**Kick-off: floor-cleaning robot with self-emptying dock**

Our customer is a household-appliance brand that sells online to families with pets. It needs a round robot that vacuums and mops, finds its way by a turning laser range finder, and goes home to a dock that charges it and empties its dust. The brand pays for every return, so owners must be able to clean or change whatever clogs or wears. Plan for 60,000 sets a year at a factory cost of €120 a set, tooling apart.

**The robot**
- Passes under furniture 110 mm off the floor and between chair legs 400 mm apart.
- Crosses 18 mm door sills, drives at 0.3 m/s and stops at stairs.
- Reaches 3.5 kPa of suction with the inlet closed.
- Holds 250 ml of dust and 250 ml of water.
- Runs 3 hours on its quiet setting.
- Leaves the floor dry when parked.
- Lasts three years at an hour a day, among hair, grit and damp.

**The dock**
- Stands within 330 mm width, 230 mm depth and 370 mm height, mains plug apart.
- Takes 2.5 litres of dust before anyone touches it.
- Runs on 230 V, 800 W, through a standard C14 inlet.
- Accepts a robot that arrives 4 mm off centre to either side.

Robot and dock together weigh at most 7 kg, for parcel rates. IEC 60335 applies to both, and the laser must be class 1.

We are a plastics moulder with a hand-assembly line. Our presses take parts up to 400 mm across. We have no two-colour press and no unscrewing moulds. Each extra mould and each extra minute on the line counts against the €120.

**Design reasoning**

## What the floor and the parcel ask

The robot weighs about 3.2 kg and carries up to 0.45 kg, so one wheel may briefly bear 3.65 × 9.81 = 36 N. An 18 mm sill is the hardest obstacle. At 0.3 m/s a 70 mm wheel turns at 0.3 / (π × 0.07) × 60 = 82 rpm. Three years are about 1,100 hours.

## Where dust, water and air go

| Question | Taken | Rejected | Why it loses |
|---|---|---|---|
| Bin and tank | one cassette, 144 × 102 × 54 mm, out at the rear | bin under a deck lid, tank clipped to the tail | 250 ml at 144 × 50 mm is a 35 mm thick tank between bin and dock, with a duct and two seals through it |
| Wheels | sprung swing arms | fixed axles | the belly clears 11.5 mm; on an 18 mm sill it lifts fixed wheels 6.5 mm off the floor |
| Power to the laser head | two facing coils | slip ring | 330 rpm × 60 × 1,100 h = 22 million turns of rubbing |
| Water | pump and drip bar | wick from the tank | a wick keeps feeding when parked |
| Dock | bag above the motor | bag beside it | side by side can fit 330 mm, but needs a crossover duct and another vacuum seal, and takes the boards' floor |

The battery lies across the front, with the main board above it. The wheels stand at mid-length, the roller just behind their axle and the cassette in the tail. Its port faces the dock directly.

## Getting over the sill

The chassis's nose rises at 25° from 11.5 to 20.6 mm, and the bumper strip starts at 22 mm. The caster fork continues the slope as a skid.

Each arm pivots 54 mm ahead of the axle and 12 mm below it. A 30° drop lowers the wheel by 54 sin 30° + 12 (1 − cos 30°) = 28.6 mm. The spring presses the wheel down with less than its share of the weight, so the robot normally stands on the arms' upper stops and keeps its height.

## Six kinds of drive, few gears

- **Wheels:** an RS-385 motor and 58.7:1 give 9,500 / 58.7 = 162 rpm unloaded. Grip at 18 N a wheel and friction 0.6 asks 18 × 0.6 × 0.035 = 0.38 N·m, close to the 0.37 rated; the peak is 0.8. The last pinion then sees 0.8 / 0.0192 = 42 N, or 42 / (5.5 × 0.8 × 0.3) = 32 MPa in acetal. The axle runs in an 8 mm sintered bush.
- **Main roller:** the same motor, without its encoder, at 7.9:1 gives about 1,200 rpm. Its 0.055 N·m covers 2.7 N of drag at 20 mm radius.
- **Side brush:** 44:1 gives 127 rpm, and 0.04 N·m is 0.45 N at the 88 mm tips.
- **Laser head:** a 5:1 belt needs 1,650 of the motor's 4,200 rpm. A 6804 ball bearing carries the head.
- **Robot fan:** 27,000 rpm for 1,100 hours rules out brushes. At 27 mm radius the tip moves at 76 m/s: 0.6 × 1.2 × 76² = 4.2 kPa.
- **Dock fan:** an 800 W mains motor with thermal cut-out.

The €120 decides the gear trains. Sixteen gears come from eight moulds, and wheels and roller share a motor size and its pinion. Of these drives, only the robot's fan is brushless.

## Keeping the roller on the floor

The 40 × 158 mm roller's housing hinges at its front and rests on the roller. It can sink 2° or rise 6°, about 5 mm. An EPDM bellows lets the throat follow while the cassette squeezes a fixed gasket. The V-shaped fins sweep dirt toward the throat.

## Wetting the cloth

Six 0.6 mm holes share the pump's flow over the cloth. The mop plate floats on two springs. A poppet shuts the tank when the cassette comes out. A check valve on the drip bar's nozzle opens only at 5 kPa, nine times what a full tank gives.

## A dock that holds a vacuum

At 18 kPa a 28 mm strip of lid over a 138 mm span carries 0.018 × 28 × 138² / 8 = 1,200 N·mm. A bare 2 mm plate would see 64 MPa, too much for ABS. Ribs 12 mm deep at that pitch bring it to about 19 MPa.

Two sprung bronze leaves meet slanting pads on the robot's tail. On centre they bend 4 mm, and they meet a stop at about 8.6 mm. The suction mouth is 40 mm wide for a 30 mm opening.

## Materials and processes at 60,000 sets

| Pieces | Material | Process and what it asks |
|---|---|---|
| Chassis, top panel, turret cap, drip bar, lidar base, fan housing | PC-ABS | injection moulding; mostly 1.6–2.5 mm walls, drafted |
| Top shell, bumper, arms, hoods, wheels, roller housing | ABS | injection moulding; slides for side openings |
| Dock shells, base, lid, deck, bag chamber, ducts, exhaust cover | ABS V0 | injection moulding; flame-retardant round the mains |
| Cassette, windows, fascia, board shield | PC | injection moulding; polished cavities for the windows |
| Gears, roller plugs and cap, pivot blocks | acetal | injection moulding |
| Arm covers, roller and brush gear cases, caster | PA6 | injection moulding |
| Impeller and shroud | PA6-GF30 | injection moulding, then welded |
| Tyres, roller sleeve | TPE | moulded over an inserted wheel or tube, as we have no two-colour press |
| Seals, flaps | EPDM, silicone | mostly compression moulding |
| Gaskets, filters, cloth | foam, felt | mostly die-cut |
| Roller tube, riser | ABS, PVC | sawn from extrusion |
| Contacts | phosphor bronze | stamped, nickel plated |
| Springs | stainless steel | coiled |
| Caster stem; lidar pulley | steel; brass | cold headed; turned |

Tapping screws replace moulded threads, which we cannot unscrew from a mould.

We buy motors, pump, check valve, sensors, bearings, bushes, battery, 20 V supply, inlet, filter and dust bag.

## Leads and hoses

Leads plug into the main board's edges and hang in loops where they reach the arms, roller and bumper. Low-voltage sockets of the same type and pole count have the same pins, so a swapped lead damages nothing. Hoses run from tank to pump to the check valve on the drip bar's nozzle. In the dock, the mains cores to the 20 V supply run behind the motor capsule and the low-voltage leads ahead of it.

## Building and servicing it

1. Weld on the drip bar, then fit caster, cliff sensors, side gearbox, roller unit, bumper strip and wheel modules.
2. Add fan, pump, check valve, lidar and main board.
3. Slide in the cassette, stand the exhaust foam on the chassis's rim, close the top shell and hang the bumper.
4. Fit battery, roller, guard, side brush and mop from below.
5. Build the dock upward from its base.

The cassette, roller guard, mop and cloth come off by hand. One screw holds the side brush and four hold the battery hatch.

The robot's exhaust foam stands loose between the tail's vents and the chassis. With the cassette out, tweezers draw it through the bay. The dock's exhaust felt lies outside the rear wall, under a cover that snaps off.

## Check against the brief

The changes marked "before release" below aren't in the model yet: it still lacks a way to keep the parked cloth off the floor, owner-removable caster and wheels, hair guards at the wheel bearings, and a way to clean the dock's duct and the drip bar.

- **Furniture, 110 mm:** met, 98 mm.
- **Chair legs, 400 mm:** met, 350 mm body; the side brush's bristles reach further and bend.
- **Sill, 18 mm:** to be tested. The nose clears it, but spring force fades to an estimated 1.8 N at full drop. If the wheels slip there, a softer arm spring with more stretch must replace this one.
- **Speed:** 162 rpm unloaded against 82; to be tested on carpet.
- **Stairs:** to be tested. The front sensors look 25 mm ahead of the trailing caster's axle, 83 ms at full speed.
- **Suction, 3.5 kPa:** to be tested; 4.2 kPa estimated.
- **Dust and water, 250 ml each:** met, about 285 and 290 ml.
- **Three hours:** to be tested. 14.4 V × 5.2 Ah = 75 Wh allows 25 W.
- **Dry when parked:** missed. A full tank gives about 550 Pa at the holes, which hold back 4 × 0.072 / 0.0006 = 480 Pa; the pump's valves open the way this water pushes, so they can't be trusted with the rest. The check valve holds the tank back, and the 15 mm of water below it give only 150 Pa. But the mop's springs keep the wet cloth on the floor. Before release the parked cloth must be kept off it. A tray on the dock would have to reach the cloth's front edge and make the dock about 275 mm deep, against 230, so a lift for the mop has to be worked out. Dryness, and the pump's flow through the valve, are to be tested.
- **Three years:** to be tested. Brushed motors are the doubt, and only overlap keeps hair from the wheel bearings. Before release these bearings need a hair guard, and the motors' makers must confirm 1,100 hours of brush life, or brushless motors take their place.
- **Dock size:** met with the lid shut, 287 × 206 × 329 mm; the open lid reaches about 510 mm high. A straight mains plug adds depth.
- **Bag, 2.5 litres:** met, 3 litres.
- **Mains, 230 V, 800 W, C14:** met by the bought motor and inlet.
- **Docking 4 mm off:** the mouth allows 5 mm. One leaf then bends only 4 − 4 tan 33.5° = 1.4 mm, about 0.3 N, so charging there is to be tested; if it fails, the leaves must reach further forward.
- **Mass, 7 kg:** met on the 6.2 kg estimate.
- **IEC 60335:** to be tested. **Laser class 1:** to be tested on the finished head; the bought module is class 1.
- **Cleaning by the owner:** missed in part. Bin filter, roller, side brush, cloth, bag and both exhaust filters come out, but caster and wheels do not. Exhaust filters bonded inside would clog for good, so neither is glued. While the dock's is out, the wall's fixed slots, 2.4 mm wide, keep fingers from the live motor; its cover adds a mould to the €120. Before release the owner must be able to take out caster and wheels. The caster's stem is pressed in, with its head behind the roller, so a hold that yields to a hand has to be worked out, and so has the way the wheels pass the chassis. The dock's dust duct and the drip bar are welded shut, so a way for the owner to clear hair from the one and lime from the other is needed too.
- **Presses, 400 mm:** met, the widest moulding is 348 mm.
- **€120:** not costed; parts, moulding and line minutes have to be added up before moulds are ordered. Shared gears and motors, brushed drives and the single cassette serve it.

One more weak spot: the roller's driver would overheat if its 2.2 A peak lasted, so the controller reads the roller's current and stops it when it jams.

design.py (build123d, millimetres) builds the pieces and their assembly, and ends with product, the parts list, where each made piece names the folder of its shop programs. Its other words: bodies: what moves as one, the first standing still; joins: how the copies of a body hold; joints: a tree, each at 0 in the pose drawn; stops: copies that meet at the end of a range; couples: gears, screws, belts and cables; followers: pushed along until they touch; rolls: how it runs on the floor; springs: their two ends; cables: drawn only; order: each copy with the way it comes from, and how far; show: about six seconds of the product at work; along: threaded on before the wire is fixed; bends: pressed aside as the other moves; yearly: how many are made in a year; spec: the ratings, loads, sizes and flows of such a product; drives: what moves each axis; tools: tool points with their payload. Part 1 of 5:

FILE: design.py
"""Lidar robot vacuum and mop with its self-emptying dock. The nose points to -y, the robot's left is +x."""

import math
from functools import cache

from build123d import *


# Mouldings and fastenings
WALL, THIN, THICK = 2, 1.6, 2.5
DRAFT, AMPLE_DRAFT = 0.5, 1.2
PRESS, LIGHT_PRESS = 0.04, 0.03  # a seat is this much smaller than what is pressed into it
LAND = 2.7  # the straight part of a moulded seat
RUN = 0.1  # a journal is this much smaller than its bore
SCREW, PILOT, CLEAR, BOSS = 2.9, 2.3, 3.2, 6.6  # tapping screw, its pilot, its clearance hole and its boss
SMALL_SCREW, SMALL_PILOT, SMALL_CLEAR, SMALL_BOSS = 2.2, 1.75, 2.4, 5
SWITCH_SCREW, SWITCH_PILOT, SWITCH_HOLES_X = 1.9, 1.45, 3.25
BARB, BARB_RAMP = 0.6, 0.5  # a barb, and the rise of the ramp that lets it go

# Robot: skin
BODY_R = 175
FOOT_R, SHOULDER_R, RIM_R, PANEL_R = 174, 173, 150, 144.5
FLOOR_Z, DISH_RIM_Z, SKIRT_Z, STRIP_Z, SHOULDER_Z, DECK_Z, TOP_Z = 11.5, 21.5, 22, 30, 74, 79.5, 98
DISH_FOOT_R, DISH_R, DISH_KNEE_Z = 165, 171.5, 17
RAMP_Y, RAMP_R, RAMP_ANGLE = 45, 197, 25  # the cone that lifts the nose over a sill
FLOOR_TOP = FLOOR_Z + THICK
SHELL_TOP = DECK_Z - WALL
CEILING = SHELL_TOP - THICK
LEDGE = (73.5, 74.8)  # under the bumper's flange
BUMPER_END_Y, BUMPER_DROP, BUMPER_TRAVEL, STRIP_ANGLE = 12, 1, 4, 72
FRONT_WINDOW, FRONT_WINDOW_Z = (52, 27, 9), 51  # width, height, corner
SIDE_WINDOW, SIDE_WINDOW_Z, SIDE_WINDOW_ANGLE, WINDOW_BEVEL = (14, 33, 6.5), 48.5, 77.5, 1
SENSOR_FACE, SIDE_SENSOR_FACE, SENSOR_DEPTH = 163.5, 169.9, 6  # the first two from the axis
KEY, KEY_Y, KEY_PITCH = (18, 38, 6), -113, 17
LIDAR_Y = -22
CAP, CAP_RECESS, CAP_Z = (76, 76, 24), (81, 81, 26), 95
CAGE_R, CAGE_POST_R, CAGE_POST, CAGE_SILL_Z, CAGE_HEAD_Z, CAGE_BLEND = 35.6, 33.6, 4.8, 80.5, 90.5, 2
HEAD_R, HEAD_TOP, LENS_Z, LASER_X, CAMERA_X = 30.5, 93.6, 85.6, -17.5, 16

# Robot: chassis
SEAT_Z, MOUNT_Z = 15.3, 17.5  # where the heads of the screws from below bear, and where the modules stand
TOWERS = [(88, -88), (158, 32), (84, 140)]  # on each side
TOWER_Z = 62
BUMPER_SCREWS, BUMPER_GUIDES = [(55, -155), (151, -55)], [(44.5, -156), (156, -42)]  # on each side
TAB_Z, GUIDE_D, GUIDE_SLOTS = 27.5, 6, (8.6, 6.2)  # the wider slots at the nose let the bumper swing to a knock on one side
BUMPER_SPRING_X, BUMPER_SPRING_Y, BUMPER_SPRING_Z, BUMPER_SPRING = 20, -169, 27.8, (7, 0.45, 12)  # outside, wire, fitted length
BUMPER_SWITCH = (41.4, -141.7, 32)  # it trips after 2.8 mm of the bumper's travel
CLIFF_SENSORS = [(31, -156, 21), (157, -12, FLOOR_TOP)]  # on each side; the front pair looks down 25 mm ahead of the trailing caster
CLIFF, CLIFF_EAR = (9, 16, 12), 12
BATTERY, BATTERY_Y, BATTERY_TOP = (135, 38, 38), -80, 53.4  # eight 18650 cells
BATTERY_SCREWS = [(49, -109), (49, -51)]  # on each side
BATTERY_PLUG, PLUG_SCREW, PLUG_EAR_Z = (55, -66), (60, -53), 56.4
PAD_ANGLE, PAD_SEAT, PAD_Z, PAD = 33.5, 172.9, 52, (24, 16, 0.4)  # charge pads, from the tail
PAD_FACE, PAD_LEG, LEAF_BEND = 12, (8, 6), 1.2  # the face's height; the legs' width and depth; the inside radius of bent contacts
GRILLE_X, GRILLE_Z, GRILLE_PITCH, GRILLE_SLOT, GRILLE_SLOTS = 80, (24.5, 42), 4.2, 2.8, 12
BAFFLE_Y, EXHAUST_FOAM, EXHAUST_FOAM_ANGLES = 113, (168.7, 3, 21.8), (25.8, 48.5)  # the wall of the exhaust room; the foam's radius, thickness and height, and its ends from the tail
REAR_EYES, REAR_SENSOR_Z, REAR_PEG = (11, 22), (68.8, 72.2), (14, 156)  # the receivers that lead the robot back into the dock
SPEAKER, SPEAKER_D = (134, 68), 28
ANTENNA, ANTENNA_WALL_R, ANTENNA_ANGLE, ANTENNA_Z = (40, 12, 0.3), 161, -52, 33  # on the curved wall at the left front, clear of metal
PUMP, PUMP_Z, PUMP_EAR = (96, 88), 22, 14
NOZZLE, DRIP_HOLES_X, DRIP_HOLE, DRIP_PEG = (124, 92), (22, 66, 110), 0.6, (100, 98)  # the narrow holes share each pulse of the pump evenly
CHECK_VALVE_Z, CHECK_VALVE_L = FLOOR_TOP + 1, 18  # it stands on the nozzle, and keeps a full tank from the holes
MOP_HOOKS, MOP_PINS, MOP_Y, MOP_R, MOP_Z = (118, 106), (81, 108), 70, 162, 4
MOP_SINK, MOP_RISE, MOP_SPRING = 0.8, 2.5, (7, 0.45, 12)  # the plate floats, and with its two springs presses the cloth down with 3 N
MOP_CLOTH_T, MOP_TAPE, MOP_TAPES = 3, (120, 15), [(62, 79), (-62, 79), (0, 138)]

# Boards
BOARD_T = 1.6
MAIN_BOARD, MAIN_BOARD_Z = (-76, 76, -128, -68), 60
MAIN_POSTS = [(45, -92), (24, -111)]  # on each side
MAPPER, MAPPER_SOCKET = (-30.5, -96), (6, 6.5)  # the mapping and Wi-Fi module, and its U.FL socket from its middle
SHIELD_SEAT_Z, SHIELD_Z, KEY_BOARD_Z, KEY_BOARD_T, KEY_BOARD, KEY_SCREW_X = 64.8, 68, 70, 1, (34, 30), 13
SOCKETS = {  # name: edge, place along it, poles
    "battery": ("rear", 62, 5), "charge": ("rear", 46.5, 2), "pump": ("rear", 38, 2), "speaker": ("rear", 31, 2), "roller": ("rear", 20.5, 4),
    "rear": ("rear", -25, 4), "lidar": ("rear", -40, 6), "fan": ("rear", -60, 6),
    "left wheel": ("left", -97, 6), "left flank": ("left", -82, 3), "left drop": ("left", -111, 2),
    "right wheel": ("right", -97, 6), "right flank": ("right", -82, 3), "right drop": ("right", -111, 2),
    "left wall": ("front", 66, 3), "left bumper": ("front", 45, 2), "left cliff": ("front", 33, 3), "key": ("front", 19, 4), "front": ("front", -4, 5),
    "right cliff": ("front", -33, 3), "right bumper": ("front", -45, 2), "side brush": ("front", -55, 2), "right wall": ("front", -66, 3)}
EH_SOCKETS, EH_PITCH, EH_ROOM = ("charge", "roller", "fan"), 2.5, (4.5, 24)  # JST EH; the shield's notch is so much wider than their poles, and so long

# Gears: module, teeth
MOTOR_PINION, FIRST_WHEEL = (0.5, 12, 0.3), (0.5, 44, -0.3)
FIRST_PINION, SECOND_WHEEL = (0.6, 12, 0.3), (0.6, 48, -0.3)
SECOND_PINION, AXLE_WHEEL, BRUSH_WHEEL = (0.8, 12, 0.3), (0.8, 48, -0.3), (0.8, 36, -0.3)
IDLER_WHEEL, ROLLER_WHEEL = (0.6, 36, -0.3), (0.6, 26, 0.3)
PRESSURE_ANGLE, THINNING = 20, 0.08  # each tooth is thinned by this share of its module
CASE_DEPTH, CASE_WALL, GEAR_PIN = 14, 1.8, 2  # the motor's face lies at 0 and the cover at CASE_DEPTH
GEAR_FOOT, GEAR_TOP = 3, 13.8
MOTOR_385 = (27.7, 37.8, 10, 2, 2.3, 12, 8, 2.5)  # can, length, boss, its height, shaft, its length, screws from the middle, thread
MOTOR_500 = (32, 19.5, 6.2, 1.5, 2, 10, 8.5, 2)
MOTOR_300 = (24.4, 12.3, 6, 1.2, 2, 8, 8.5, 2)
SHAFT_FLAT, SHAFT_KNURL = 0.4, 0.03

# Wheel modules
TYRE_D, TYRE_W, TREADS, WHEEL_RIM_R = 70, 18, 24, 31
ARM_X, ARM_SLOPE, ARM_DROP = 125, 12, 30
ARM_PIVOT, ARM_PEG, ARM_NOSE_R, ARM_TAIL_R = (-54, -12), (-38, 31.5), 16, 22.5  # behind and above the axle
ARM_SHAFT, ARM_SHAFT_L = 4, 45
HOOD, HOOD_TOP = (101.5, 145.5, -73.5, 39.5), 73
HOOD_EARS = [(98.5, -66), (148.5, 14), (135, 42.5)]
ARM_SPRING_X, ARM_SPRING_Y, ARM_SPRING = 133, 29, (6.5, 0.7)
DROP_SWITCH, ARM_TOE = (134, -68.3, 15.7), (-57, -19, 2.5)  # the toe trips the switch after two thirds of the drop

# Caster
CASTER_Y, CASTER_TRAIL, CASTER_D, CASTER_W, FORK_R, FORK_FOOT = -138, 7, 22, 25, 21, 4
FORK_KNEE_Z, FORK_FOOT_R, CASTER_LIP = 13, 16, (26, 0.8)
SKID_Z = 15.6  # the fork's leading side carries the nose's ramp on, from this height down to the roller
FORK_TOP, FORK_HUB_Z, STEM_D, STEM_L, CASTER_AXLE = 26, 34, 5, 20, 3

# Main roller
ROLLER_Y, ROLLER_D, ROLLER_HALF, FIN_TWIST = 29, 40, 79, 36
ROLLER_TUBE, SLEEVE_D = (16, 13), 21.6  # a hexagonal tube, across its outer and inner flats
ROLLER_Z = ROLLER_D / 2
ROLLER_CASE_X, ROLLER_SLOPE, ROLLER_PIVOT_Y, ROLLER_STUB = 81.5, 34, -20, 6
ROLLER_SINK, ROLLER_FLOAT = 2, 6  # degrees; the housing rests on its roller, whose fins and bristles its weight bends against the floor
CHAMBER_R, IDLE_END_X, GUARD_Z = 21.5, -94.3, 6
ROLLER_CASE_SCREWS = [(-25, 3.3), (-3, 25.5)]  # behind and above the roller's axis
PIVOT_BLOCKS_X, PIVOT_SCREW_Y, PIVOT_FOOT_Z = (76.2, -87), -32, 23
GUARD_HOOKS_X, SCRAPER_Y = (-66, 66), 48.5
THROAT, THROAT_Y, INLET = (-50.5, 2, 26, 40), 53.5, (-50.5, 2, 26, 44)  # the housing's outlet and the bin's inlet, in x and z
THROAT_FRAME, THROAT_FRAME_Y, BELLOWS_FOLD, BELLOWS_WALL = (-60, 11.5, 18, 48.3), (58, 59.2), 7, 0.8
BELLOWS_CUFFS, BELLOWS_GAPS = (2.5, 1), (0.4, 0.6)  # its reach into the throat and the frame, and its fold's gap to them at root and crest

# Side brush
BRUSH, BRUSH_R, BRUSH_ARM_R, BRUSH_ARMS, BRUSH_TURN = (-108, -104), 88, 43, 3, -87
BRUSH_CASE_TURN, BRUSH_CASE_R = -30, 17.5
BRUSH_CASE_SCREWS = [(-20, 0), (46, 12.5), (46, -12.5)]

# Lidar, about its own axis
LIDAR_BASE_Z, BELT_Z, TABLE_Z, OPTICS_Z = 59, 66, 67, 80
LIDAR_FEET = [(31, 17), (31, -17), (-60, 15), (-60, -15)]
LIDAR_MOTOR_X, BELT_D, BELT_R, PULLEY_R = -48, 1.5, 29, 5.8
PULLEY_RIM, PULLEY_Z, PULLEY_GROOVE, PULLEY_CHAMFER = 6.5, (-2.6, 2.2), 2, 0.3
LIDAR_BEARING, BEARING_SCREWS = (20, 32, 7), [(0, 19.2), (0, -19.2)]  # 6804
INDEX_R, INDEX_TEETH = 25.6, 15
HEAD_POSTS, HEAD_BOARD_POSTS, HEAD_BOARD_Z = [(0, -20), (0, 22.5)], [(14, 10), (-14, 10)], 70.5
OPTICS_PEGS_Y, OPTICS_SCREWS = (-3, -13), {LASER_X: (-10, -16), CAMERA_X: (6, -16)}
COIL_PADS, COIL_PITCH = {"base": (18, 0), "head": (-4, -9)}, 3.6
BASE_BOARD, BASE_BOARD_Z, BASE_BOARD_POSTS = (-28, 22, -26, 26), 47.4, [(14, 21), (14, -21)]

# Fan, about its own axis
FAN, FAN_Z, IMPELLER_R, BLADES = (-110.5, 84), 35, 27, 9
VOLUTE_CENTRE, VOLUTE_R, VOLUTE_TOP = (2, -1.5), 33, 49.6
SPOUT_W, SPOUT_Y, DIFFUSER_Y, DIFFUSER_DROP = 24, 42, 20, 7  # the spout's floor falls away to a mouth of 420 mm2
FAN_FEET, FAN_EYE, FAN_SCREW_X = [(-35.5, -12), (4.5, 37.5), (6.5, -39)], 12.5, 9.5
GROMMET, SHOULDER = (4, 6, 9), 4.3  # bore, groove and flange; the length of the screw's shoulder
OUTLET = (68, 100, 52, 62)  # the bin's air outlet, in y and z

# Cassette
CASSETTE_X, CASSETTE_Y, CASSETTE_REAR, CASSETTE_CORNER = 72, 61, 163, (22, 10)
CASSETTE_FOOT, CASSETTE_RIM, CASSETTE_TOP, CASSETTE_WALL = 14.1, 66, 68, 1.8
BAY_X, BAY_Y, BAY_WALL = 71.85, 61.3, 2.5
PARTITION_X, FILTER_X, FILTER_T = 7.5, -59, 8
BIN_LID, BIN_MOUTH, BIN_CATCH_Z = (-67.5, 4, 65.5, 151), (-64, 0.5, 69, 147.5), 53
LID_GRIP, COVER_GRIP = (-14, 108), (29, 56)  # in x and y; on each side, in x and z
FILLER, VALVE = (42, 130), (45, 56)  # in x and y; in x and z
COUPLING, NIPPLE_L, VALVE_SEAT, VALVE_LIFT, POPPET_T, VALVE_SPRING = (18, 13, 2), 7.5, 3.5, 2.1, 1.2, (5, 0.3, 7)  # the nipple holds the poppet so far off its seat
PORT_X, PORT_Z, PORT, PORT_OPENING = -20, 26, (25, 15), (30, 17, 2)  # the emptying port, and its opening in the cover
MOUTH = (40, 16, 2)  # the dock's mouth takes the port 5 mm off to either side
LATCH_HALF, LATCH_Z, LATCH_TRAVEL, LATCH_SPRING = 11, 54, 2.5, (5, 0.4, 12)

# Dock
DOCK_GAP = 45
DOCK_X, DOCK_FRONT, DOCK_REAR, DOCK_BULGE_R, DOCK_CORNERS = 143.5, 186, 377, 310, (24, 20)
BASE_Z, DARK_Z, SEAM_Z, DOCK_TOP, LID_Z, LID_TOP = 1.5, 155, 173, 318, 319, 329
BASE_TOP = BASE_Z + WALL
PANEL_X, PANEL_Z, PANEL_CORNERS, PANEL_SAG_R, PANEL_T = 129.5, (124, 312), (31, 42), 478, 1.8
PANEL_PEGS = [(80, 200), (80, 290)]  # on each side
FASCIA_END, FASCIA_CREASE, FASCIA_MIDDLE = 234.5, (86, 208), 220
BEACON_X, BEACON_Z, BEACON_FACET_X = 81, (76, 107), 41
BEACON_FLANGE_Y, BEACON_BOARD_Y, BEACON_SCREW_X = 225, 231, 30
BEAM_X, BEAM_HOOD, BEAM_PEG = 2.2, (-14, 14, -4.5, 11), (12.6, 4)  # the lamps stand so far to each side of the hood's dividing wall
POD_X, POD_TOP, FINGER_NOTCH = 96, 66, (50, 7, 3)
POD_Y, POD_ROOT_Y, POD_W, POD_FOOT = 198.5, 216, 20, 5
LEAF, LEAF_Y, LEAF_SCREW_Z, LEAF_NOSE_Y, LEAF_NOSE_R, LEAF_STOP_Y = (8, 0.4), 206, 13, 186.7, 4.6, 215  # the robot bends the leaf by 4 mm, and it meets its stop after 8
DOCK_SEAT_Z = 7
SHELL_SCREWS, FASCIA_SCREW, UPPER_SCREWS = [(131, 250), (122, 364)], (112, 220.5), [(134, 250), (134, 345)]  # on each side
FEET = [(112, 240), (100, 358)]  # on each side
BLOWER, BLOWER_Z, BLOWER_TOP, BLOWER_R = (27, 305), 51, 150, 54
CAPSULE_R, CAPSULE_Z, CAPSULE_TOWER_R, CAPSULE_TOWER_ANGLES = 60.5, 88, 72, (50, -50, 180)
EXHAUST, EXHAUST_Z, LEAD_ANGLES = (64, 58), 59, (0, 15)  # the capsule's window, and where the motor's leads enter
EXHAUST_COVER, EXHAUST_HOOK_X = (92, 74, 8), 40.5  # width, height and depth of the cover behind the dock; its hooks, from its middle
RISER, RISER_D, RISER_TOP, ELBOW_HALF, RISER_SEAL_D = (-108, 272), 34, 266, 22, 37
DUCT_Y, DUCT_Z, DUCT_EARS = 226, (15.5, 36.5), [(-78, 234), (-72, 280.5)]
CHAMBER, CHAMBER_Z, CHAMBER_RIM = (-84, 128, 224, 362), 165, 323.7
CHAMBER_SCREWS = [(-62, 244), (106, 244), (-62, 342), (106, 342)]
CHAMBER_MIDDLE, WALL_RIB_PITCH, LID_RIB_PITCH, FLOOR_RIBS_X = (22, 293), 35, 28, (-45, -17, 12, 42, 70, 97)  # ribs against a vacuum of 18 kPa
LID_MAGNET, MAGNET = (0, 207), (10, 3)
BAG_INLET_Z, COLLAR, COLLAR_Z = 280, (64, 2.5), 254
HINGE_Y, HINGE_Z, HINGE_X, HINGE_PIN, LID_ANGLE = 380.5, 318.5, 80, 3, 100
SUPPLY, SUPPLY_HOLES, DOCK_BOARD_Z = (-84, 331), (44.5, 69.9), 12
DOCK_BOARD, DOCK_BOARD_POSTS = (94, 136, 257, 357), [(x, y) for y in (261.5, 352.5) for x in (98.5, 131.5)]
MAINS_X, MAINS_PLUGS_Y, BLOWER_PLUG = 115, (351, 329), (129, 314)  # the plugs of the supply, the inlet and the blower
DOCK_SOCKETS = {"supply": ("right", 269.5), "bag": ("right", 277.5), "contacts": ("front", 107.5), "beacon": ("front", 120)}  # edge and place along it
LANE_Y, LANE_CLIPS_X = 237, (8, 56)  # the low-voltage leads lie in clips ahead of the capsule, and the mains cores behind it
BAG_PLUG, BAG_PLUG_SIZE = (-110, 243), (8, 6)
INLET_X, INLET_Z = 105, 62  # IEC 60320 C14


def sin(angle):
    return math.sin(math.radians(angle))


def cos(angle):
    return math.cos(math.radians(angle))


def tan(angle):
    return math.tan(math.radians(angle))


def lean(height, draft=DRAFT):
    """How far a drafted wall leans over this height."""
    return height * tan(draft)


def polar(radius, angle, centre=(0, 0)):
    return centre[0] + radius * cos(angle), centre[1] + radius * sin(angle)


def both(*points):
    """Each point, and its twin on the other side."""
    return [(side * p[0], *p[1:]) for p in points for side in (1, -1)]


def moved(points, by):
    return [(x + by[0], y + by[1]) for x, y in points]


def mesh(a, b):
    return a[0] * (a[1] + b[1]) / 2


def train(slope, *meshes):
    """The axes of a straight train, from its output at the origin to its motor."""
    return [polar(sum(mesh(*pair) for pair in meshes[:k]), slope) for k in range(len(meshes) + 1)]


ARM_TRAIN = train(180 - ARM_SLOPE, (AXLE_WHEEL, SECOND_PINION), (SECOND_WHEEL, FIRST_PINION), (FIRST_WHEEL, MOTOR_PINION))
ROLLER_TRAIN = train(180 - ROLLER_SLOPE, (ROLLER_WHEEL, IDLER_WHEEL), (IDLER_WHEEL, FIRST_PINION), (FIRST_WHEEL, MOTOR_PINION))
BRUSH_TRAIN = train(0, (BRUSH_WHEEL, SECOND_PINION), (SECOND_WHEEL, FIRST_PINION), (FIRST_WHEEL, MOTOR_PINION))
ARM_TOP = ARM_TRAIN[-1][1] + ARM_NOSE_R
ARM_SCREWS = [(-36, -10), polar(12.4, 180 - ARM_SLOPE, ARM_TRAIN[-1]), (10, ARM_TOP - 4)]
ROLLER_COVER_SCREWS = [polar(12, 180 - ROLLER_SLOPE, ROLLER_TRAIN[-1]), (-38, 1), (8, 13)]
AXLE_Z = TYRE_D / 2
BUMPER_POSTS = both(*BUMPER_SCREWS)
CLIFF_SCREWS = [(x, y + CLIFF_EAR, z + CLIFF[2]) for x, y, z in both(*CLIFF_SENSORS)]
DRIP_HOLES = both(*((x, NOZZLE[1]) for x in DRIP_HOLES_X))
BUTTONS = [(0, KEY_Y + way * KEY_PITCH / 2) for way in (1, -1)]
SWITCH_SCREWS = [(x - SWITCH_HOLES_X, y, z) for x, y, z in (DROP_SWITCH, BUMPER_SWITCH)]
CAGE_POSTS = [polar(CAGE_POST_R, 90 * k) for k in range(4)]
CAPSULE_TOWERS = [polar(CAPSULE_TOWER_R, angle, BLOWER) for angle in CAPSULE_TOWER_ANGLES]
SUPPLY_POSTS = [(SUPPLY[0] + i * SUPPLY_HOLES[0] / 2, SUPPLY[1] + k * SUPPLY_HOLES[1] / 2) for i in (1, -1) for k in (1, -1)]
BRUSH_FRAME = Location((*BRUSH, MOUNT_Z + CASE_DEPTH + WALL), (0, 0, BRUSH_CASE_TURN)) * Rotation(180, 0, 0)
BRUSH_SEATS = [tuple((BRUSH_FRAME * Pos(p)).position)[:2] for p in BRUSH_CASE_SCREWS]
COUPLING_Y = BAY_Y - BAY_WALL + lean(VALVE[1] - FLOOR_TOP)
MOP_TOP = MOP_Z + WALL

# Planes whose normals point out of the product; on all but SIDE_RIGHT and BEHIND, the sketch's x is the product's x or y
AHEAD = Plane.XZ
BEHIND = Plane((0, 0, 0), (-1, 0, 0), (0, 1, 0))
SIDE_LEFT = Plane.YZ
SIDE_RIGHT = Plane((0, 0, 0), (0, -1, 0), (-1, 0, 0))


def facing(angle):
    """An upright plane through the robot's axis that faces this far from the nose, toward the left."""
    return Plane((0, 0, 0), (cos(angle), sin(angle), 0), (sin(angle), -cos(angle), 0))


# ---------------------------------------------------------------- Sketches


def rect(x0, x1, y0, y1, r=0):
    with BuildSketch() as sketch:
        with Locations(((x0 + x1) / 2, (y0 + y1) / 2)):
            RectangleRounded(abs(x1 - x0), abs(y1 - y0), r) if r else Rectangle(abs(x1 - x0), abs(y1 - y0))
    return sketch.sketch


def rects(size, *points, grow=0):
    """Rectangles (width, height, corner) about the points."""
    with BuildSketch() as sketch:
        with Locations(*(points or [(0, 0)])):
            width, height = size[0] + 2 * grow, size[1] + 2 * grow
            RectangleRounded(width, height, size[2] + grow) if len(size) > 2 else Rectangle(width, height)
    return sketch.sketch


def grown(box, by):
    return box[0] - by, box[1] + by, box[2] - by, box[3] + by


def discs(d, *points):
    with BuildSketch() as sketch:
        with Locations(*(points or [(0, 0)])):
            Circle(d / 2)
    return sketch.sketch


def ring(inner, outer, at=(0, 0)):
    return discs(outer, at) - discs(inner, at)


def poly(*points, r=0):
    turn = sum(a[0] * b[1] - b[0] * a[1] for a, b in zip(points, points[1:] + points[:1]))
    with BuildSketch() as sketch:
        Polygon(*(points if turn > 0 else points[::-1]), align=None)
        if r:
            fillet(sketch.vertices(), r)
    return sketch.sketch


def hull(*circles, inset=0):
    """A taut outline round circles (x, y, radius), which are listed anticlockwise."""
    circles = [((x, y), r - inset) for x, y, r in circles]
    pairs = list(zip(circles, circles[1:] + circles[:1]))
    normals = [math.degrees(math.atan2(b[1] - a[1], b[0] - a[0]) - math.acos((ra - rb) / math.dist(a, b))) for (a, ra), (b, rb) in pairs]
    with BuildSketch() as sketch:
        with BuildLine():
            for ((a, ra), (b, rb)), before, angle in zip(pairs, normals[-1:] + normals, normals):
                ThreePointArc(polar(ra, before, a), polar(ra, before + (angle - before) % 360 / 2, a), polar(ra, angle, a))
                Line(polar(ra, angle, a), polar(rb, angle, b))
        make_face()
    return sketch.sketch


def bar(a, b, width):
    return hull((*a, width / 2), (*b, width / 2))


def nose_wedge(angle):
    """All that lies within this angle of the nose."""
    return poly((0, 0), *(polar(400, k * angle / 2 - 90) for k in (-2, -1, 0, 1, 2)))


def teeth(gear):
    """Involute teeth. A pinion has a tooth on its x axis, a wheel a gap."""
    module, count, shift = gear
    pitch = module * count / 2
    base, tip, root = pitch * cos(PRESSURE_ANGLE), pitch + module * (1 + shift), pitch - module * (1.25 - shift)
    start = max(base, root)

    def involute(angle):
        return math.tan(angle) - angle

    def half(r):
        thick = (math.pi / 2 + 2 * shift * tan(PRESSURE_ANGLE) - THINNING) / count
        return math.degrees(thick + involute(math.radians(PRESSURE_ANGLE)) - involute(math.acos(min(base / r, 1))))

    step, edges = 360 / count, []
    for k in range(count):
        middle = step * (k + (shift < 0) / 2)
        for side in (-1, 1):
            edges.append(Edge.make_three_point_arc(*(polar(r, middle + side * half(r)) for r in (start, (start + tip) / 2, tip))))
        edges.append(Edge.make_line(polar(tip, middle - half(tip)), polar(tip, middle + half(tip))))
        edges.append(Edge.make_three_point_arc(polar(start, middle + half(start)), polar(root - 0.1 * module, middle + step / 2), polar(start, middle + step - half(start))))
    return Sketch([Face(Wire(edges))])


# ---------------------------------------------------------------- Features, which act on the part that is being built

SHUT_OFFS = []  # openings where one half of the mould reaches past the parting
SIDE_CORES = []  # openings that a slide forms, each with its way out


def prism(sketch, z0, z1, draft=DRAFT, on=Plane.XY):
    """The sketch drawn from z0 to z1 over a plane, narrowing on its way by the draft."""
    start, way, solids = on.offset(z0), on.z_dir * (z1 - z0), []
    for face in sketch.faces():
        solid = Solid.extrude(start * face, way)
        sides = [f for f in solid.faces() if abs(f.normal_at().dot(on.z_dir)) < 0.5]
        solids.append(solid.draft(sides, Plane(start.origin, z_dir=way), draft) if draft else solid)
    return solids


def turned(*profile, at=(0, 0)):
    """A profile of (radius, height) revolved about an upright axis."""
    return Pos(at) * Solid.revolve(Face(Wire.make_polygon([(r, 0, z) for r, z in profile])), 360, Axis.Z)


def pad(*args, **words):
    add(prism(*args, **words))


def pocket(*args, **words):
    add(prism(*args, **words), mode=Mode.SUBTRACT)


def trim(solids):
    add(solids, mode=Mode.INTERSECT)


def shut_off(solids):
    SHUT_OFFS.extend(solids)
    add(solids, mode=Mode.SUBTRACT)


def notch(*args, **words):
    shut_off(prism(*args, **words))


def side_core(solids, way):
    SIDE_CORES.extend((solid, way) for solid in solids)
    add(solids, mode=Mode.SUBTRACT)


def window(sketch, on, outside, inside, draft=DRAFT):
    side_core(prism(sketch, outside, inside, draft, on), on.z_dir)


def posts(points, d, z0, z1, lead=0, draft=DRAFT, on=Plane.XY):
    """Round posts from z0 to z1, with a lead-in at the tip."""
    tip, way = d / 2 - abs(z1 - z0) * tan(draft), math.copysign(lead, z1 - z0)
    end = [(tip, z1 - way), (tip - lead, z1)] if lead else [(tip, z1)]
    add([on * turned((0, z0), (d / 2, z0), *end, (0, z1), at=p) for p in points])


def bores(points, d, z0, z1, lead=0.3, draft=DRAFT, on=Plane.XY):
    """Round holes from their mouth at z0, which has a lead-in, to z1."""
    tip, way = d / 2 - abs(z1 - z0) * tan(draft), math.copysign(lead, z1 - z0)
    mouth = [(d / 2 + lead, z0), (d / 2, z0 + way)] if lead else [(d / 2, z0)]
    add([on * turned((0, z0), *mouth, (tip, z1), (0, z1), at=p) for p in points], mode=Mode.SUBTRACT)


def holes(points, d, z0, z1, on=Plane.XY):
    bores(points, d, z0, z1, 0, 0, on)


def seat(points, d, z0, z1):
    """A bore for a bearing: drafted from its mouth at z0, and straight and tight over the last LAND."""
    way, rim = math.copysign(1, z1 - z0), d / 2 + 0.03 + lean(abs(z1 - z0) - LAND, 2)
    add([turned((0, z0), (rim + 0.3, z0), (rim, z0 + 0.3 * way), (d / 2 + 0.03, z1 - way * (LAND + 0.2)), (d / 2 - PRESS / 2, z1 - way * LAND), (d / 2 - PRESS / 2, z1), (0, z1), at=p) for p in points], mode=Mode.SUBTRACT)


def bosses(points, z0, z1, depth=8.6, small=False, on=Plane.XY):
    """Posts with a pilot for a tapping screw in their tip."""
    posts(points, (SMALL_BOSS if small else BOSS) - 0.6 + 2 * max(lean(abs(z1 - z0)), 0.3), z0, z1, on=on)
    bores(points, SMALL_PILOT if small else PILOT, z1, z1 - math.copysign(depth, z1 - z0), on=on)


def wells(points, mouth, root, bearing, top):
    """Hollow posts: the screw goes in at the mouth, bears on its floor and leaves at the top."""
    slack = 2 * lean(abs(top - mouth))
    posts(points, 9.6 + slack, root, top)
    bores(points, 6.3 + slack, mouth, bearing)
    holes(points, CLEAR, bearing, top)


def hook(at, angle, root, catch, width, through=None):
    """A snap arm whose barb points at this angle and lets go to a pull; through: the far face of the plate, if a window there forms the barb, and not a slide."""
    way = math.copysign(1, catch - root)
    side = Plane((*at, 0), (cos(angle), sin(angle), 0), (sin(angle), -cos(angle), 0))
    back, crest = 0 if through is None else lean(abs(catch - root), 0.6), catch + BARB_RAMP * way
    profile = poly((-1.6 - back, root), (-back, root), (0, catch), (BARB, crest), (BARB, crest + 0.3 * way), (-0.4, catch + 3 * way), (-1.2, catch + 3 * way))
    add(prism(profile, -width, width, 0, side)[0] & Location(at, angle) * prism(rects((8, width)), root, catch + 4 * way)[0])
    if through is None:
        side_core(prism(poly((0, root), (6, root), (6, crest), (BARB, crest), (0, catch)), -width / 2 - 1, width / 2 + 1, 0, side), side.x_dir)
    else:
        notch(poly((-back, through), (2.2, through), (2, crest), (BARB, crest), (0, catch), (-back, root)), -width / 2, width / 2, 0, side)


def flipped(part, about=Plane.YZ):
    with BuildPart() as twin:
        add(mirror(part, about, mode=Mode.PRIVATE))
    return twin.part


# ---------------------------------------------------------------- Robot: skin


def skin(inset=0, drop=BUMPER_DROP):
    """The body's outer shape, or the room inside it; the bumper's crown lies a little lower than the shell's."""
    shoulder, crown = SHOULDER_Z - drop - 0.8 * inset, DECK_Z - drop - inset
    return turned((0, SKIRT_Z), (FOOT_R - inset, SKIRT_Z), (skin_r(shoulder, inset), shoulder), (RIM_R - inset / 4, crown), (0, crown))


def shoulder_edge(part):
    return part.edges().filter_by(GeomType.CIRCLE).filter_by_position(Axis.Z, SHOULDER_Z - BUMPER_DROP - 0.1, SHOULDER_Z + 0.1)


def skin_r(z, inset=0):
    return FOOT_R - inset - (FOOT_R - SHOULDER_R) * (z - SKIRT_Z) / (SHOULDER_Z - SKIRT_Z)


def make_bumper():
    with BuildPart() as bumper:
        add(skin())
        fillet(shoulder_edge(bumper), 1)
        shut_off([skin(WALL)])
        holes([(0, 0)], 2 * RIM_R + 0.6, CEILING - 1, DECK_Z)
        pocket(rect(-200, 200, BUMPER_END_Y, 200), 0, TOP_Z, 0)
        notch(nose_wedge(STRIP_ANGLE + 0.1) & ring(330, 360), SKIRT_Z, STRIP_Z + 0.2)
        for x, y in BUMPER_POSTS:
            out = SHOULDER_R / math.hypot(x, y)
            add(prism(bar((x, y), (x * out, y * out), 1.9), SHELL_TOP, STRIP_Z + 3)[0] & skin(WALL / 2))
            add(prism(discs(7, (x, y)), SHELL_TOP, STRIP_Z)[0] & skin(WALL / 2))
        bores(BUMPER_POSTS, PILOT, STRIP_Z, STRIP_Z + 8.2)
        window(rects(FRONT_WINDOW, (0, FRONT_WINDOW_Z), grow=0.15), facing(0), 176, 168)
        middle = -skin_r(SIDE_WINDOW_Z, WALL / 2) * cos(SIDE_WINDOW_ANGLE)
        face = skin_r(SIDE_WINDOW_Z)
        for on in (SIDE_LEFT, SIDE_RIGHT):
            window(rects(SIDE_WINDOW, (middle * on.x_dir.Y, SIDE_WINDOW_Z), grow=0.3), on, 174, 163)
            bevel = rects(SIDE_WINDOW, (0, SIDE_WINDOW_Z), grow=2 * WINDOW_BEVEL + 0.6)
            side_core(prism(bevel, face + 0.6, face - 2 * WINDOW_BEVEL, 45, facing(on.z_dir.X * SIDE_WINDOW_ANGLE)), on.z_dir)
    return bumper.part


def make_bumper_strip():
    with BuildPart() as strip:
        add(turned((BODY_R - 2.6, STRIP_Z), (BODY_R, STRIP_Z), (BODY_R - 0.2, SKIRT_Z + 1), (BODY_R - 1, SKIRT_Z), (BODY_R - 2.4, SKIRT_Z)))
        trim(prism(nose_wedge(STRIP_ANGLE), STRIP_Z, SKIRT_Z))
        inside = discs(2 * BODY_R - 3)
        for (x, y), (gx, gy), slot in zip(BUMPER_POSTS, both(*BUMPER_GUIDES), (width for width in GUIDE_SLOTS for _ in (1, -1))):
            size, middle = (slot, GUIDE_D + BUMPER_TRAVEL + 0.2, GUIDE_D / 2), (gx, gy - BUMPER_TRAVEL / 2)
            lug = bar((x, y), (1.1 * x, 1.1 * y), 9) + bar((x, y), (gx, gy), 9) + rects(size, middle, grow=2.7)
            pad(lug & inside, STRIP_Z, TAB_Z, 0)
            pocket(rects(size, middle), STRIP_Z, TAB_Z, 0)
        holes(BUMPER_POSTS, CLEAR, STRIP_Z, TAB_Z)
        for x in (BUMPER_SPRING_X, -BUMPER_SPRING_X):  # seats and pegs of the springs
            pad(rect(x - 4.5, x + 4.5, -BODY_R, BUMPER_SPRING_Y) & inside, STRIP_Z, SKIRT_Z + 1.5)
            pad(rect(x - 1.5, x + 1.5, BUMPER_SPRING_Y - 1, BUMPER_SPRING_Y + 3), STRIP_Z, 2 * BUMPER_SPRING_Z - STRIP_Z)
    return strip.part


def pane(size, z, back, sunk=0):
    """A window that lies in the bumper, with a flange behind its wall."""
    add(prism(rects(size, (0, z)), back, BODY_R, on=AHEAD)[0] & skin(sunk))
    add(prism(rects(size, (0, z), grow=2.5), back, BODY_R, 0, AHEAD)[0] & skin(WALL))


def make_front_window():
    with BuildPart() as glass:
        pane(FRONT_WINDOW, FRONT_WINDOW_Z, 164)
        shut_off([skin(WALL + 1.1)])
        bosses(both((19, FRONT_WINDOW_Z)), 170.3, SENSOR_FACE, 5.6, True, AHEAD)
    return glass.part


def make_side_window():
    with BuildPart() as glass:
        pane(SIDE_WINDOW, SIDE_WINDOW_Z, SIDE_SENSOR_FACE, WINDOW_BEVEL)
    return glass.part


def make_top_shell():
    lidar = (0, LIDAR_Y)
    with BuildPart() as shell:
        add(skin(drop=0))
        fillet(shoulder_edge(shell), 1)
        add(turned((0, DECK_Z), (RIM_R - 0.4, DECK_Z), (RIM_R - 3.5, SHELL_TOP), (0, SHELL_TOP)), mode=Mode.SUBTRACT)
        shut_off([turned((0, SKIRT_Z), (FOOT_R - WALL, SKIRT_Z), (SHOULDER_R - WALL, SHOULDER_Z - 1.6), (RIM_R + 1, DECK_Z - 2.3), (RIM_R - 2, CEILING), (0, CEILING))])
        front = rect(-200, 200, -200, BUMPER_END_Y + BUMPER_TRAVEL + 0.6)
        pocket(front, 0, LEDGE[0], 0)
        pad(ring(2 * PANEL_R - 1.6, 2 * RIM_R + 1) & front, LEDGE[0], SHELL_TOP - 0.5, 0)  # a ledge closes the gap behind the bumper's flange
        pocket(front - discs(2 * RIM_R + 1), *LEDGE, 0)
        notch(front - discs(2 * PANEL_R + 1.6), LEDGE[1], TOP_Z, 0)
        notch(rect(-CASSETTE_X - 1, CASSETTE_X + 1, 140, 180), SKIRT_Z, CASSETTE_TOP + 0.4)
        add([solid & skin(WALL / 2, 0) for solid in prism(discs(6.8, *both(*TOWERS[1:])), SHELL_TOP, TOWER_Z)])
        posts(both(TOWERS[0]), 6.8, CEILING, TOWER_Z)
        bores(both(*TOWERS), PILOT, TOWER_Z, TOWER_Z + 8.2)
        pad(rects((1.4, 66), *both((55, 98), (12, 98))), CEILING, CASSETTE_TOP + 0.3)  # rails over the cassette
        ribs = rects((186, 1.4), (0, 30), (0, 54)) + rects((1.4, 140), *both((93, -9))) + rects((93.4, 1.4), (0, -62)) + rects((1.4, 48), *both((46, -86)))
        pad(ribs, CEILING, CEILING - 3.5)
        pad(ring(2 * CAGE_R - 3.2, 2 * CAGE_R, lidar) - rects((CAGE_POST + 0.4, CAGE_POST + 0.4), *moved(CAGE_POSTS, lidar)), SHELL_TOP, CAGE_SILL_Z)
        holes([lidar], 2 * HEAD_R + 1.4, CEILING, SHELL_TOP)
        holes(moved(CAGE_POSTS, lidar), SMALL_CLEAR, CEILING, SHELL_TOP)
        holes(BUTTONS, 7, CEILING, SHELL_TOP)
        add(prism(rect(-140, -82, BAFFLE_Y - 0.8, BAFFLE_Y + 0.8), SHELL_TOP, FAN_LID_TOP + 1)[0] & skin(WALL / 2, 0))  # upper wall of the exhaust room
        notch(Sketch([rect(side * (REAR_EYES[0] - 0.2), side * (REAR_EYES[1] + 0.2), 165, 180) for side in (1, -1)]), CASSETTE_TOP, REAR_SENSOR_Z[1] + 0.1, 0)
        posts(both(REAR_PEG), 4, SHELL_TOP - 0.7, REAR_SENSOR_Z[1])
        posts(both(REAR_PEG), 2, REAR_SENSOR_Z[1], REAR_SENSOR_Z[1] - 2.5, 0.3, 0)
        vents = [(GRILLE_X + k * GRILLE_PITCH, sum(GRILLE_Z) / 2) for k in range(GRILLE_SLOTS)]
        window(rects((GRILLE_SLOT, GRILLE_Z[1] - GRILLE_Z[0], 1), *both(*vents)), BEHIND, 160, 108, 0)
        for side in (1, -1):  # recess and slots of the charge pad
            x = -side * PAD_SEAT * sin(PAD_ANGLE)
            outside = prism(rect(-60, 60, 0, TOP_Z), PAD_SEAT, PAD_SEAT + 30, 0, facing(side * (180 - PAD_ANGLE)))[0]
            side_core([prism(rects((PAD[0] * cos(PAD_ANGLE) + 0.8, PAD[1] + 0.2), (x, PAD_Z)), 160, 130, 0, BEHIND)[0] & outside], BEHIND.z_dir)
            window(rects((8.2, 1.6), *[(x + side * 0.5, PAD_Z + k * (PAD[1] / 2 - 0.8)) for k in (1, -1)]), BEHIND, 160, 135, 0)
    return shell.part


def make_top_panel():
    with BuildPart() as panel:
        posts([(0, 0)], 2 * PANEL_R, SHELL_TOP, DECK_Z, draft=0)
        fillet(panel.edges().group_by(Axis.Z)[-1], 1.4)
        pocket(rects(CAP_RECESS, (0, LIDAR_Y)) + rects(KEY, (0, KEY_Y), grow=0.2), DECK_Z, SHELL_TOP, 3)
    return panel.part


def make_control_key():
    with BuildPart() as key:  # its thin top gives under a finger
        pad(rects(KEY, (0, KEY_Y)), SHELL_TOP, DECK_Z + 0.6, 2)
        chamfer(key.edges().group_by(Axis.Z)[-1], 0.3)
        pocket(rects(KEY, (0, KEY_Y), grow=-2), SHELL_TOP, DECK_Z - 0.8, 2)
        pocket(rects((KEY[0] - 3.6, KEY_PITCH - 0.6, 4), *BUTTONS), DECK_Z + 0.6, DECK_Z + 0.3, 0)
        posts(BUTTONS, 2.8, DECK_Z - 0.8, KEY_BOARD_Z + KEY_BOARD_T + 2.7)  # plungers
    return key.part


def make_turret_cap():
    with BuildPart() as cap:
        pad(rects(CAP), CAP_Z, TOP_Z, 0)
        fillet(cap.edges().group_by(Axis.Z)[-1], 2.2)
        pad(ring(2 * CAGE_R - 3.6, 2 * CAGE_R), CAP_Z, CAGE_HEAD_Z, 2)
        bores([(0, 0)], 2 * CAGE_R - 3.6, CAP_Z, CAP_Z + 1, 0)
        pad(rects((CAGE_POST, CAGE_POST, 1.2), *CAGE_POSTS), CAP_Z + 1, SHELL_TOP)
        reach, low = CAGE_POST / 2 + CAGE_BLEND - 0.1, CAGE_HEAD_Z - CAGE_BLEND
        for k in range(4):  # round corners of the openings
            pad(rect(-reach, reach, low, CAGE_HEAD_Z + 0.5) - discs(2 * CAGE_BLEND, *both((reach + 0.05, low - 0.05))), CAGE_R - 1.6, CAGE_R - 0.5, 0, facing(90 * k))
        bores(CAGE_POSTS, SMALL_PILOT, SHELL_TOP, SHELL_TOP + 7.7, 0.2)
    return cap.part




def battery_hatch(grow=0):
    outline = rects((BATTERY[0] + 6, BATTERY[1] + 6, 2), (0, BATTERY_Y), grow=grow)
    for x, y in both(*BATTERY_SCREWS):
        outline += bar((x, y), (x, BATTERY_Y), 10 + 2 * grow)
    return outline


def switch_post(at, z):
    """A microswitch stands on a peg, and one screw holds it."""
    peg, screw = moved(both((SWITCH_HOLES_X, 0)), at)
    pad(bar(screw, peg, 4.6), FLOOR_TOP, z)
    posts([peg], SWITCH_SCREW, z, z + 3, 0.3, 0)
    bores([screw], SWITCH_PILOT, z, z - 4.5, 0.2, 0)


KEEPER_Z = 17


def keepers(slot, foot, top):
    """Two posts on the bay's front wall, between which a plate slides down into a slot (x0, x1, y0, y1) as far as its foot."""
    x0, x1, y0, _ = slot
    grip = Sketch([rect(x - 2, x + 2, y0 - 1.9, BAY_Y - 1) for x in (x0, x1)])
    notch(grip & rect(-200, 200, 0, BAY_Y - BAY_WALL + 0.03), FLOOR_Z, KEEPER_Z, 0)
    pad(grip, KEEPER_Z, top)
    pocket(rect(*grown(slot, 0.1 + lean(CASSETTE_RIM - foot))), CASSETTE_RIM, foot)


def cassette_bay():
    x0, x1, foot, top = THROAT_FRAME
    with BuildPart() as bay:
        pad(rect(-BAY_X - BAY_WALL, BAY_X + BAY_WALL, BAY_Y - BAY_WALL, 147) - rect(-BAY_X, BAY_X, BAY_Y, 150), FLOOR_TOP, CASSETTE_RIM)
        keepers((x0, x1, *THROAT_FRAME_Y), foot, top)
        pocket(rect(x0 + 1.1, x1 - 1.1, 50, 65), CASSETTE_RIM, foot)
        keepers((VALVE[0] - COUPLING[0] / 2, VALVE[0] + COUPLING[0] / 2, COUPLING_Y - WALL, COUPLING_Y), VALVE[1] - COUPLING[1] / 2, VALVE[1] + COUPLING[1] / 2)
        pocket(rects((12, 10), (VALVE[0], BAY_Y)), CASSETTE_RIM, VALVE[1] - COUPLING[1] / 2)
        pocket(rect(-80, -70, OUTLET[0] - 4.6, OUTLET[1] + 4.6), CASSETTE_RIM, OUTLET[2] - 4.6)
    return bay.part


def wheel_well():
    x0, x1, y0, y1 = HOOD
    with BuildPart() as well:
        pad(rect(x0, x1, y0 - 0.5, y1), FLOOR_TOP, MOUNT_Z)
        pad(rect(x0, x1 - 3, y0 - 2.4, y0 - 0.4), FLOOR_TOP, 43)  # splash wall
        pocket(rects((6, 6), (DROP_SWITCH[0], y0)), 43, MOUNT_Z)  # the switch's lead
        pad(rect(x0 - 2.1, x1 + 2.1, ARM_PIVOT[0] - 3, ARM_PIVOT[0] + 3), FLOOR_TOP, MOUNT_Z)
        pad(rects((1.3, 5.8), (x0 - 1.4, ARM_PIVOT[0]), (x1 + 1.4, ARM_PIVOT[0])), MOUNT_Z, AXLE_Z + ARM_PIVOT[1] + 3)  # these keep the arm's shaft in
        wells(HOOD_EARS, FLOOR_TOP, FLOOR_TOP, SEAT_Z, MOUNT_Z)
        pocket(rect(x0 + 1.9, x1 - 1.9, y0 + 1.4, y1 - 1.9), MOUNT_Z, FLOOR_TOP)
        switch_post(DROP_SWITCH[:2], DROP_SWITCH[2])
    return well.part

def battery_box():
    screws = both(*BATTERY_SCREWS)
    with BuildPart() as box:
        pad(battery_hatch(2), FLOOR_TOP, FLOOR_TOP + WALL)
        pad(rects((BATTERY[0] + 6.4, BATTERY[1] + 6.2, 2.5), (0, BATTERY_Y)), FLOOR_TOP, BATTERY_TOP + 1.8)
        posts(screws, 13.6, FLOOR_TOP, MOUNT_Z + WALL)
        posts(screws, BOSS, MOUNT_Z, MOUNT_Z + 10)
        pocket(rects((BATTERY[0] + 2.4, BATTERY[1] + 2.2, 1), (0, BATTERY_Y)), FLOOR_TOP, BATTERY_TOP)
        bores(screws, 10.4, FLOOR_TOP, MOUNT_Z, 0)
        bores(screws, PILOT, MOUNT_Z, MOUNT_Z + 8.4)
        pocket(rects((14, 9, 2), BATTERY_PLUG), BATTERY_TOP + 1.8, BATTERY_TOP, 0)
        bosses([PLUG_SCREW], FLOOR_TOP, PLUG_EAR_Z, 6, True)
        bosses(both(MAIN_POSTS[0]), BATTERY_TOP + 1.8, MAIN_BOARD_Z, 5.3, True)
        bosses(both(MAIN_POSTS[1]), FLOOR_TOP, MAIN_BOARD_Z, 6, True)
    return box.part


def caster_well():
    caster = [(0, CASTER_Y)]
    with BuildPart() as well:
        posts(caster, 2 * FORK_R + 6.4, FLOOR_TOP, FORK_TOP + 3)
        posts(caster, 13.6, FORK_TOP + 3, FORK_HUB_Z + WALL)
        posts(caster, STEM_D + 4, FORK_HUB_Z + WALL, FORK_HUB_Z + 12)
        bores(caster, 2 * FORK_R + 2.4, FLOOR_TOP, FORK_TOP + 1, 0)
        bores(caster, 10, FORK_TOP + 1, FORK_HUB_Z + 0.1)
        bores(caster, STEM_D - PRESS, FORK_HUB_Z + 0.1, FORK_HUB_Z + 10.4, draft=0)
    return well.part


def bumper_mounts():
    """One side's guide posts, spring seat and switch post."""
    x, back = BUMPER_SPRING_X, BUMPER_SPRING_Y + BUMPER_SPRING[2]
    with BuildPart() as mounts:
        posts(BUMPER_GUIDES, 9.4, FLOOR_TOP, TAB_Z - 0.15)
        pad(rects((11.6, THIN), BUMPER_GUIDES[0]), FLOOR_TOP, TAB_Z - 0.15)
        posts(BUMPER_GUIDES, GUIDE_D, TAB_Z - 0.15, STRIP_Z + 0.15, 0.3, 0)
        bores(BUMPER_GUIDES, PILOT, STRIP_Z + 0.15, STRIP_Z - 9.9)
        bores(BUMPER_GUIDES[1:], 5.4, FLOOR_TOP, STRIP_Z - 11.6, 0)
        pad(rect(x - 4.5, x + 4.5, back - 0.08, back + 2), FLOOR_TOP, STRIP_Z + 2)
        pad(rect(x - 1.5, x + 1.5, back - 3, back + 1), 2 * BUMPER_SPRING_Z - STRIP_Z, STRIP_Z, 0)
        switch_post(BUMPER_SWITCH[:2], BUMPER_SWITCH[2])
    return mounts.part


def module_seats():
    nose = both(CLIFF_SENSORS[0][:2])
    stop = ROLLER_Z - (ROLLER_Y + 4 - ROLLER_PIVOT_Y) * sin(ROLLER_SINK) - (ROLLER_Z - MOUNT_Z) * cos(ROLLER_SINK)
    with BuildPart() as seats:
        pad(rects(CLIFF[:2], *nose, grow=1.7) - rects(CLIFF[:2], *nose, grow=-1.5), FLOOR_TOP, CLIFF_SENSORS[0][2])
        for x, y, z in both(*CLIFF_SENSORS):
            pad(rects((CLIFF[0] + 3, CLIFF[1] - 4), (x, y)) - rects(CLIFF[:2], (x, y), grow=0.15), z, z + 5)
        for x, y, z in CLIFF_SCREWS:
            bosses([(x, y)], FLOOR_TOP, z - 1.5, 6, True)
        pad(ring(SPEAKER_D - 4, SPEAKER_D + 3, SPEAKER), FLOOR_TOP, FLOOR_TOP + 1, 0)
        pad(ring(SPEAKER_D + 0.3, SPEAKER_D + 3, SPEAKER), FLOOR_TOP + 1, FLOOR_TOP + 3.5, 0)
        pad(rects((5, 12), (-99.5, ROLLER_Y)), FLOOR_TOP, stop)  # the roller housing's lower stop
        pad(rect(-123, -BAY_X - 1.2, BAFFLE_Y + 0.9, BAFFLE_Y + 2.5), FLOOR_TOP, FAN_Z - 4.8)  # lower wall of the exhaust room
        posts(both(MOP_PINS), MOP_SPRING[0] + 4, FLOOR_TOP, MOP_TOP + MOP_SPRING[2] + THIN)  # domes over the mop's springs
        bores(both(MOP_PINS), MOP_SPRING[0] + 0.7, FLOOR_TOP, MOP_TOP + MOP_SPRING[2], 0)
        bores(both(MOP_PINS), 4.3, MOP_TOP + MOP_SPRING[2], MOP_TOP + MOP_SPRING[2] + THIN, draft=0)
    return seats.part


def standing_posts():
    with BuildPart() as stand:
        wells(both(*TOWERS), FLOOR_TOP, FLOOR_TOP, TOWER_Z - 2.4, TOWER_Z)
        wells(BRUSH_SEATS, FLOOR_TOP, FLOOR_TOP, SEAT_Z, MOUNT_Z)
        bosses(moved(LIDAR_FEET, (0, LIDAR_Y)), FLOOR_TOP, LIDAR_BASE_Z)
        bosses(moved(FAN_FEET, FAN), FLOOR_TOP, FAN_Z - 1.5, 7.2)
        bosses([(x, PIVOT_SCREW_Y) for x in PIVOT_BLOCKS_X], FLOOR_TOP, PIVOT_FOOT_Z)
        bosses(moved(both((PUMP_EAR, 0)), PUMP), FLOOR_TOP, PUMP_Z, 6, True)
        posts([NOZZLE], 4, FLOOR_TOP, FLOOR_TOP + 7, 0.4)
        bores([NOZZLE], 1.7, FLOOR_TOP, FLOOR_TOP + 7, 0)
    return stand.part


def dish(inset=0):
    """The chassis's outer shape, or the room inside it."""
    foot, top, slope = FLOOR_TOP if inset else FLOOR_Z, 70 if inset == 0 else DISH_RIM_Z, 1 / tan(RAMP_ANGLE)
    bowl = turned((0, foot), (DISH_FOOT_R - inset / 3, foot), (DISH_R - inset - 0.06, DISH_KNEE_Z + inset / 2), (DISH_R - inset + lean(top - DISH_RIM_Z), top), (0, top))
    ramp = turned((0, 0), (RAMP_R - (FLOOR_Z + 1.1 * inset) * slope, 0), (RAMP_R + (80 - FLOOR_Z - 1.1 * inset) * slope, 80), (0, 80), at=(0, RAMP_Y))
    return bowl & ramp


def make_chassis():
    back = BUMPER_SPRING_Y + BUMPER_SPRING[2]
    grille = [SPEAKER] + [polar(r, 360 * k / n, SPEAKER) for r, n in ((4.8, 6), (9.4, 12)) for k in range(n)]
    openings = [rect(side * (HOOD[0] + 2.1), side * (HOOD[1] - 2.1), -62, HOOD[3] - 2.1, 2) for side in (1, -1)] + [
        rect(IDLE_END_X - 0.8, 99.8, 0.5, BAY_Y - BAY_WALL - 0.1) + rect(ROLLER_CASE_X - 0.8, 99.8, -22, 1), battery_hatch(0.25), discs(2 * FORK_R + 3, (0, CASTER_Y)),
        rects(CLIFF[:2], *[p[:2] for p in both(*CLIFF_SENSORS)], grow=-1.5), rects((2.6, 9), *both((MOP_HOOKS[0] - 1.2, MOP_HOOKS[1]))), discs(MOP_SPRING[0] + 0.7, *both(MOP_PINS)),
        discs(8, *both(*TOWERS)), discs(7.2, *both(*HOOD_EARS), *BRUSH_SEATS, *BUMPER_POSTS), discs(5.8, *both(BUMPER_GUIDES[1])), discs(9.4, BRUSH), discs(2.8, *grille), discs(2, NOZZLE),
        discs(SWITCH_PILOT, *both(SWITCH_SCREWS[0][:2])), discs(2.1, *both(DRIP_PEG))]
    with BuildPart() as chassis:
        add(dish())
        split(bisect_by=Plane.XY.offset(DISH_RIM_Z), keep=Keep.BOTTOM)
        shut_off([dish(WALL)])
        notch(rect(-BAY_X - 1, BAY_X + 1, 140, 180), DISH_RIM_Z, FLOOR_TOP)
        pocket(Sketch(openings), FLOOR_Z, DISH_RIM_Z, 0)
        holes([BRUSH], 14.6, FLOOR_TOP - 0.6, FLOOR_TOP)  # the floor keeps the side brush's bush in
        pad(rects((1.4, 56), *both((12, -28), (62, -28))) + rects((150, 1.4), (0, -44)), FLOOR_TOP, FLOOR_TOP + 7)  # stiffening ribs
        pad(ring(2 * ANTENNA_WALL_R, 2 * (ANTENNA_WALL_R + WALL)) & poly((0, 0), polar(300, -64), polar(300, -31)), FLOOR_TOP, FLOOR_TOP + 26)
        pad(rects((1.5, 48), (118, 74)) + rects((1.5, 24), (70, -118), (98, -112)) + rects((40, 1.5), (122, 50)), FLOOR_TOP, FLOOR_TOP + 5)
        sided = [wheel_well(), bumper_mounts()]
        add([cassette_bay(), battery_box(), caster_well(), module_seats(), standing_posts(), *sided, *map(flipped, sided)])
        notch(rects((3.4, 3.8), *both((BUMPER_SPRING_X, back - 1.7))), FLOOR_Z, 2 * BUMPER_SPRING_Z - STRIP_Z)
        add(prism(discs(2 * BODY_R), FLOOR_Z - 1, DISH_RIM_Z, 0)[0] - dish(), mode=Mode.SUBTRACT)
        lip = prism(ring(2 * FORK_R + 3, 2 * CASTER_LIP[0], (0, CASTER_Y)), DISH_RIM_Z, FLOOR_Z)[0]  # round the caster
        add((lip & Pos(Z=-CASTER_LIP[1]) * dish()) - Pos(Z=0.5) * dish())
    return chassis.part


def make_battery_cover():
    with BuildPart() as cover:
        pad(battery_hatch(), FLOOR_Z, FLOOR_TOP, 0)
        wells(both(*BATTERY_SCREWS), FLOOR_Z, FLOOR_TOP, SEAT_Z, MOUNT_Z)
    return cover.part


def make_battery_pad():
    with BuildPart() as foam:
        pad(rects((BATTERY[0] - 15, BATTERY[1] - 8, 3)), 0, 2, 0)
    return foam.part


def make_charge_pad():
    width, height, t = PAD
    with BuildPart() as contact:  # the legs point to -z
        with BuildSketch(Plane.YZ):
            with Locations((0, -PAD_LEG[1])):
                RectangleRounded(height, 2 * (PAD_LEG[1] + t), LEAF_BEND + t)
                RectangleRounded(height - 2 * t, 2 * PAD_LEG[1], LEAF_BEND, mode=Mode.SUBTRACT)
                Rectangle(height + 1, height, align=(Align.CENTER, Align.MAX), mode=Mode.SUBTRACT)
        extrude(amount=PAD_LEG[0] / 2, both=True)
        pad(rects((width, PAD_FACE, 1)), 0, t, 0)
        fillet([e for e in contact.edges().filter_by(Axis.Z) if math.isclose(abs(e.center().Y), PAD_FACE / 2) and math.isclose(abs(e.center().X), PAD_LEG[0] / 2)], t)
    return contact.part


def make_water_coupling():
    with BuildPart() as coupling:  # the nipple points to +z, into the tank's valve; the water enters by the slot in its tip
        pad(rects(COUPLING), 0, -WALL, 0)
        posts([(0, 0)], 4, 0, NIPPLE_L, 0.4)
        posts([(0, 0)], 4, -WALL, -8, 0.5)
        bores([(0, 0)], 1.8, NIPPLE_L, 0, 0)
        bores([(0, 0)], 1.8, -8, 0, 0)
        pocket(rects((1.2, 6)), NIPPLE_L, NIPPLE_L - 1.5, 0)
    return coupling.part


def make_drip_bar():
    ends, foot = both(NOZZLE), MOP_TOP + MOP_RISE + 0.2
    with BuildPart() as gallery:  # the chassis's floor closes its channel
        pad(bar(*ends, 7.2) + rects((6, 8, 1), *both((DRIP_PEG[0], DRIP_PEG[1] - 1))), FLOOR_Z, foot, 0)
        pocket(bar(*ends, 4), FLOOR_Z, foot + 1.2, 0)
        holes(DRIP_HOLES, DRIP_HOLE, foot, foot + 1.2)
        posts(both(DRIP_PEG), 2, FLOOR_Z, FLOOR_TOP, 0.3, 0)
    return gallery.part
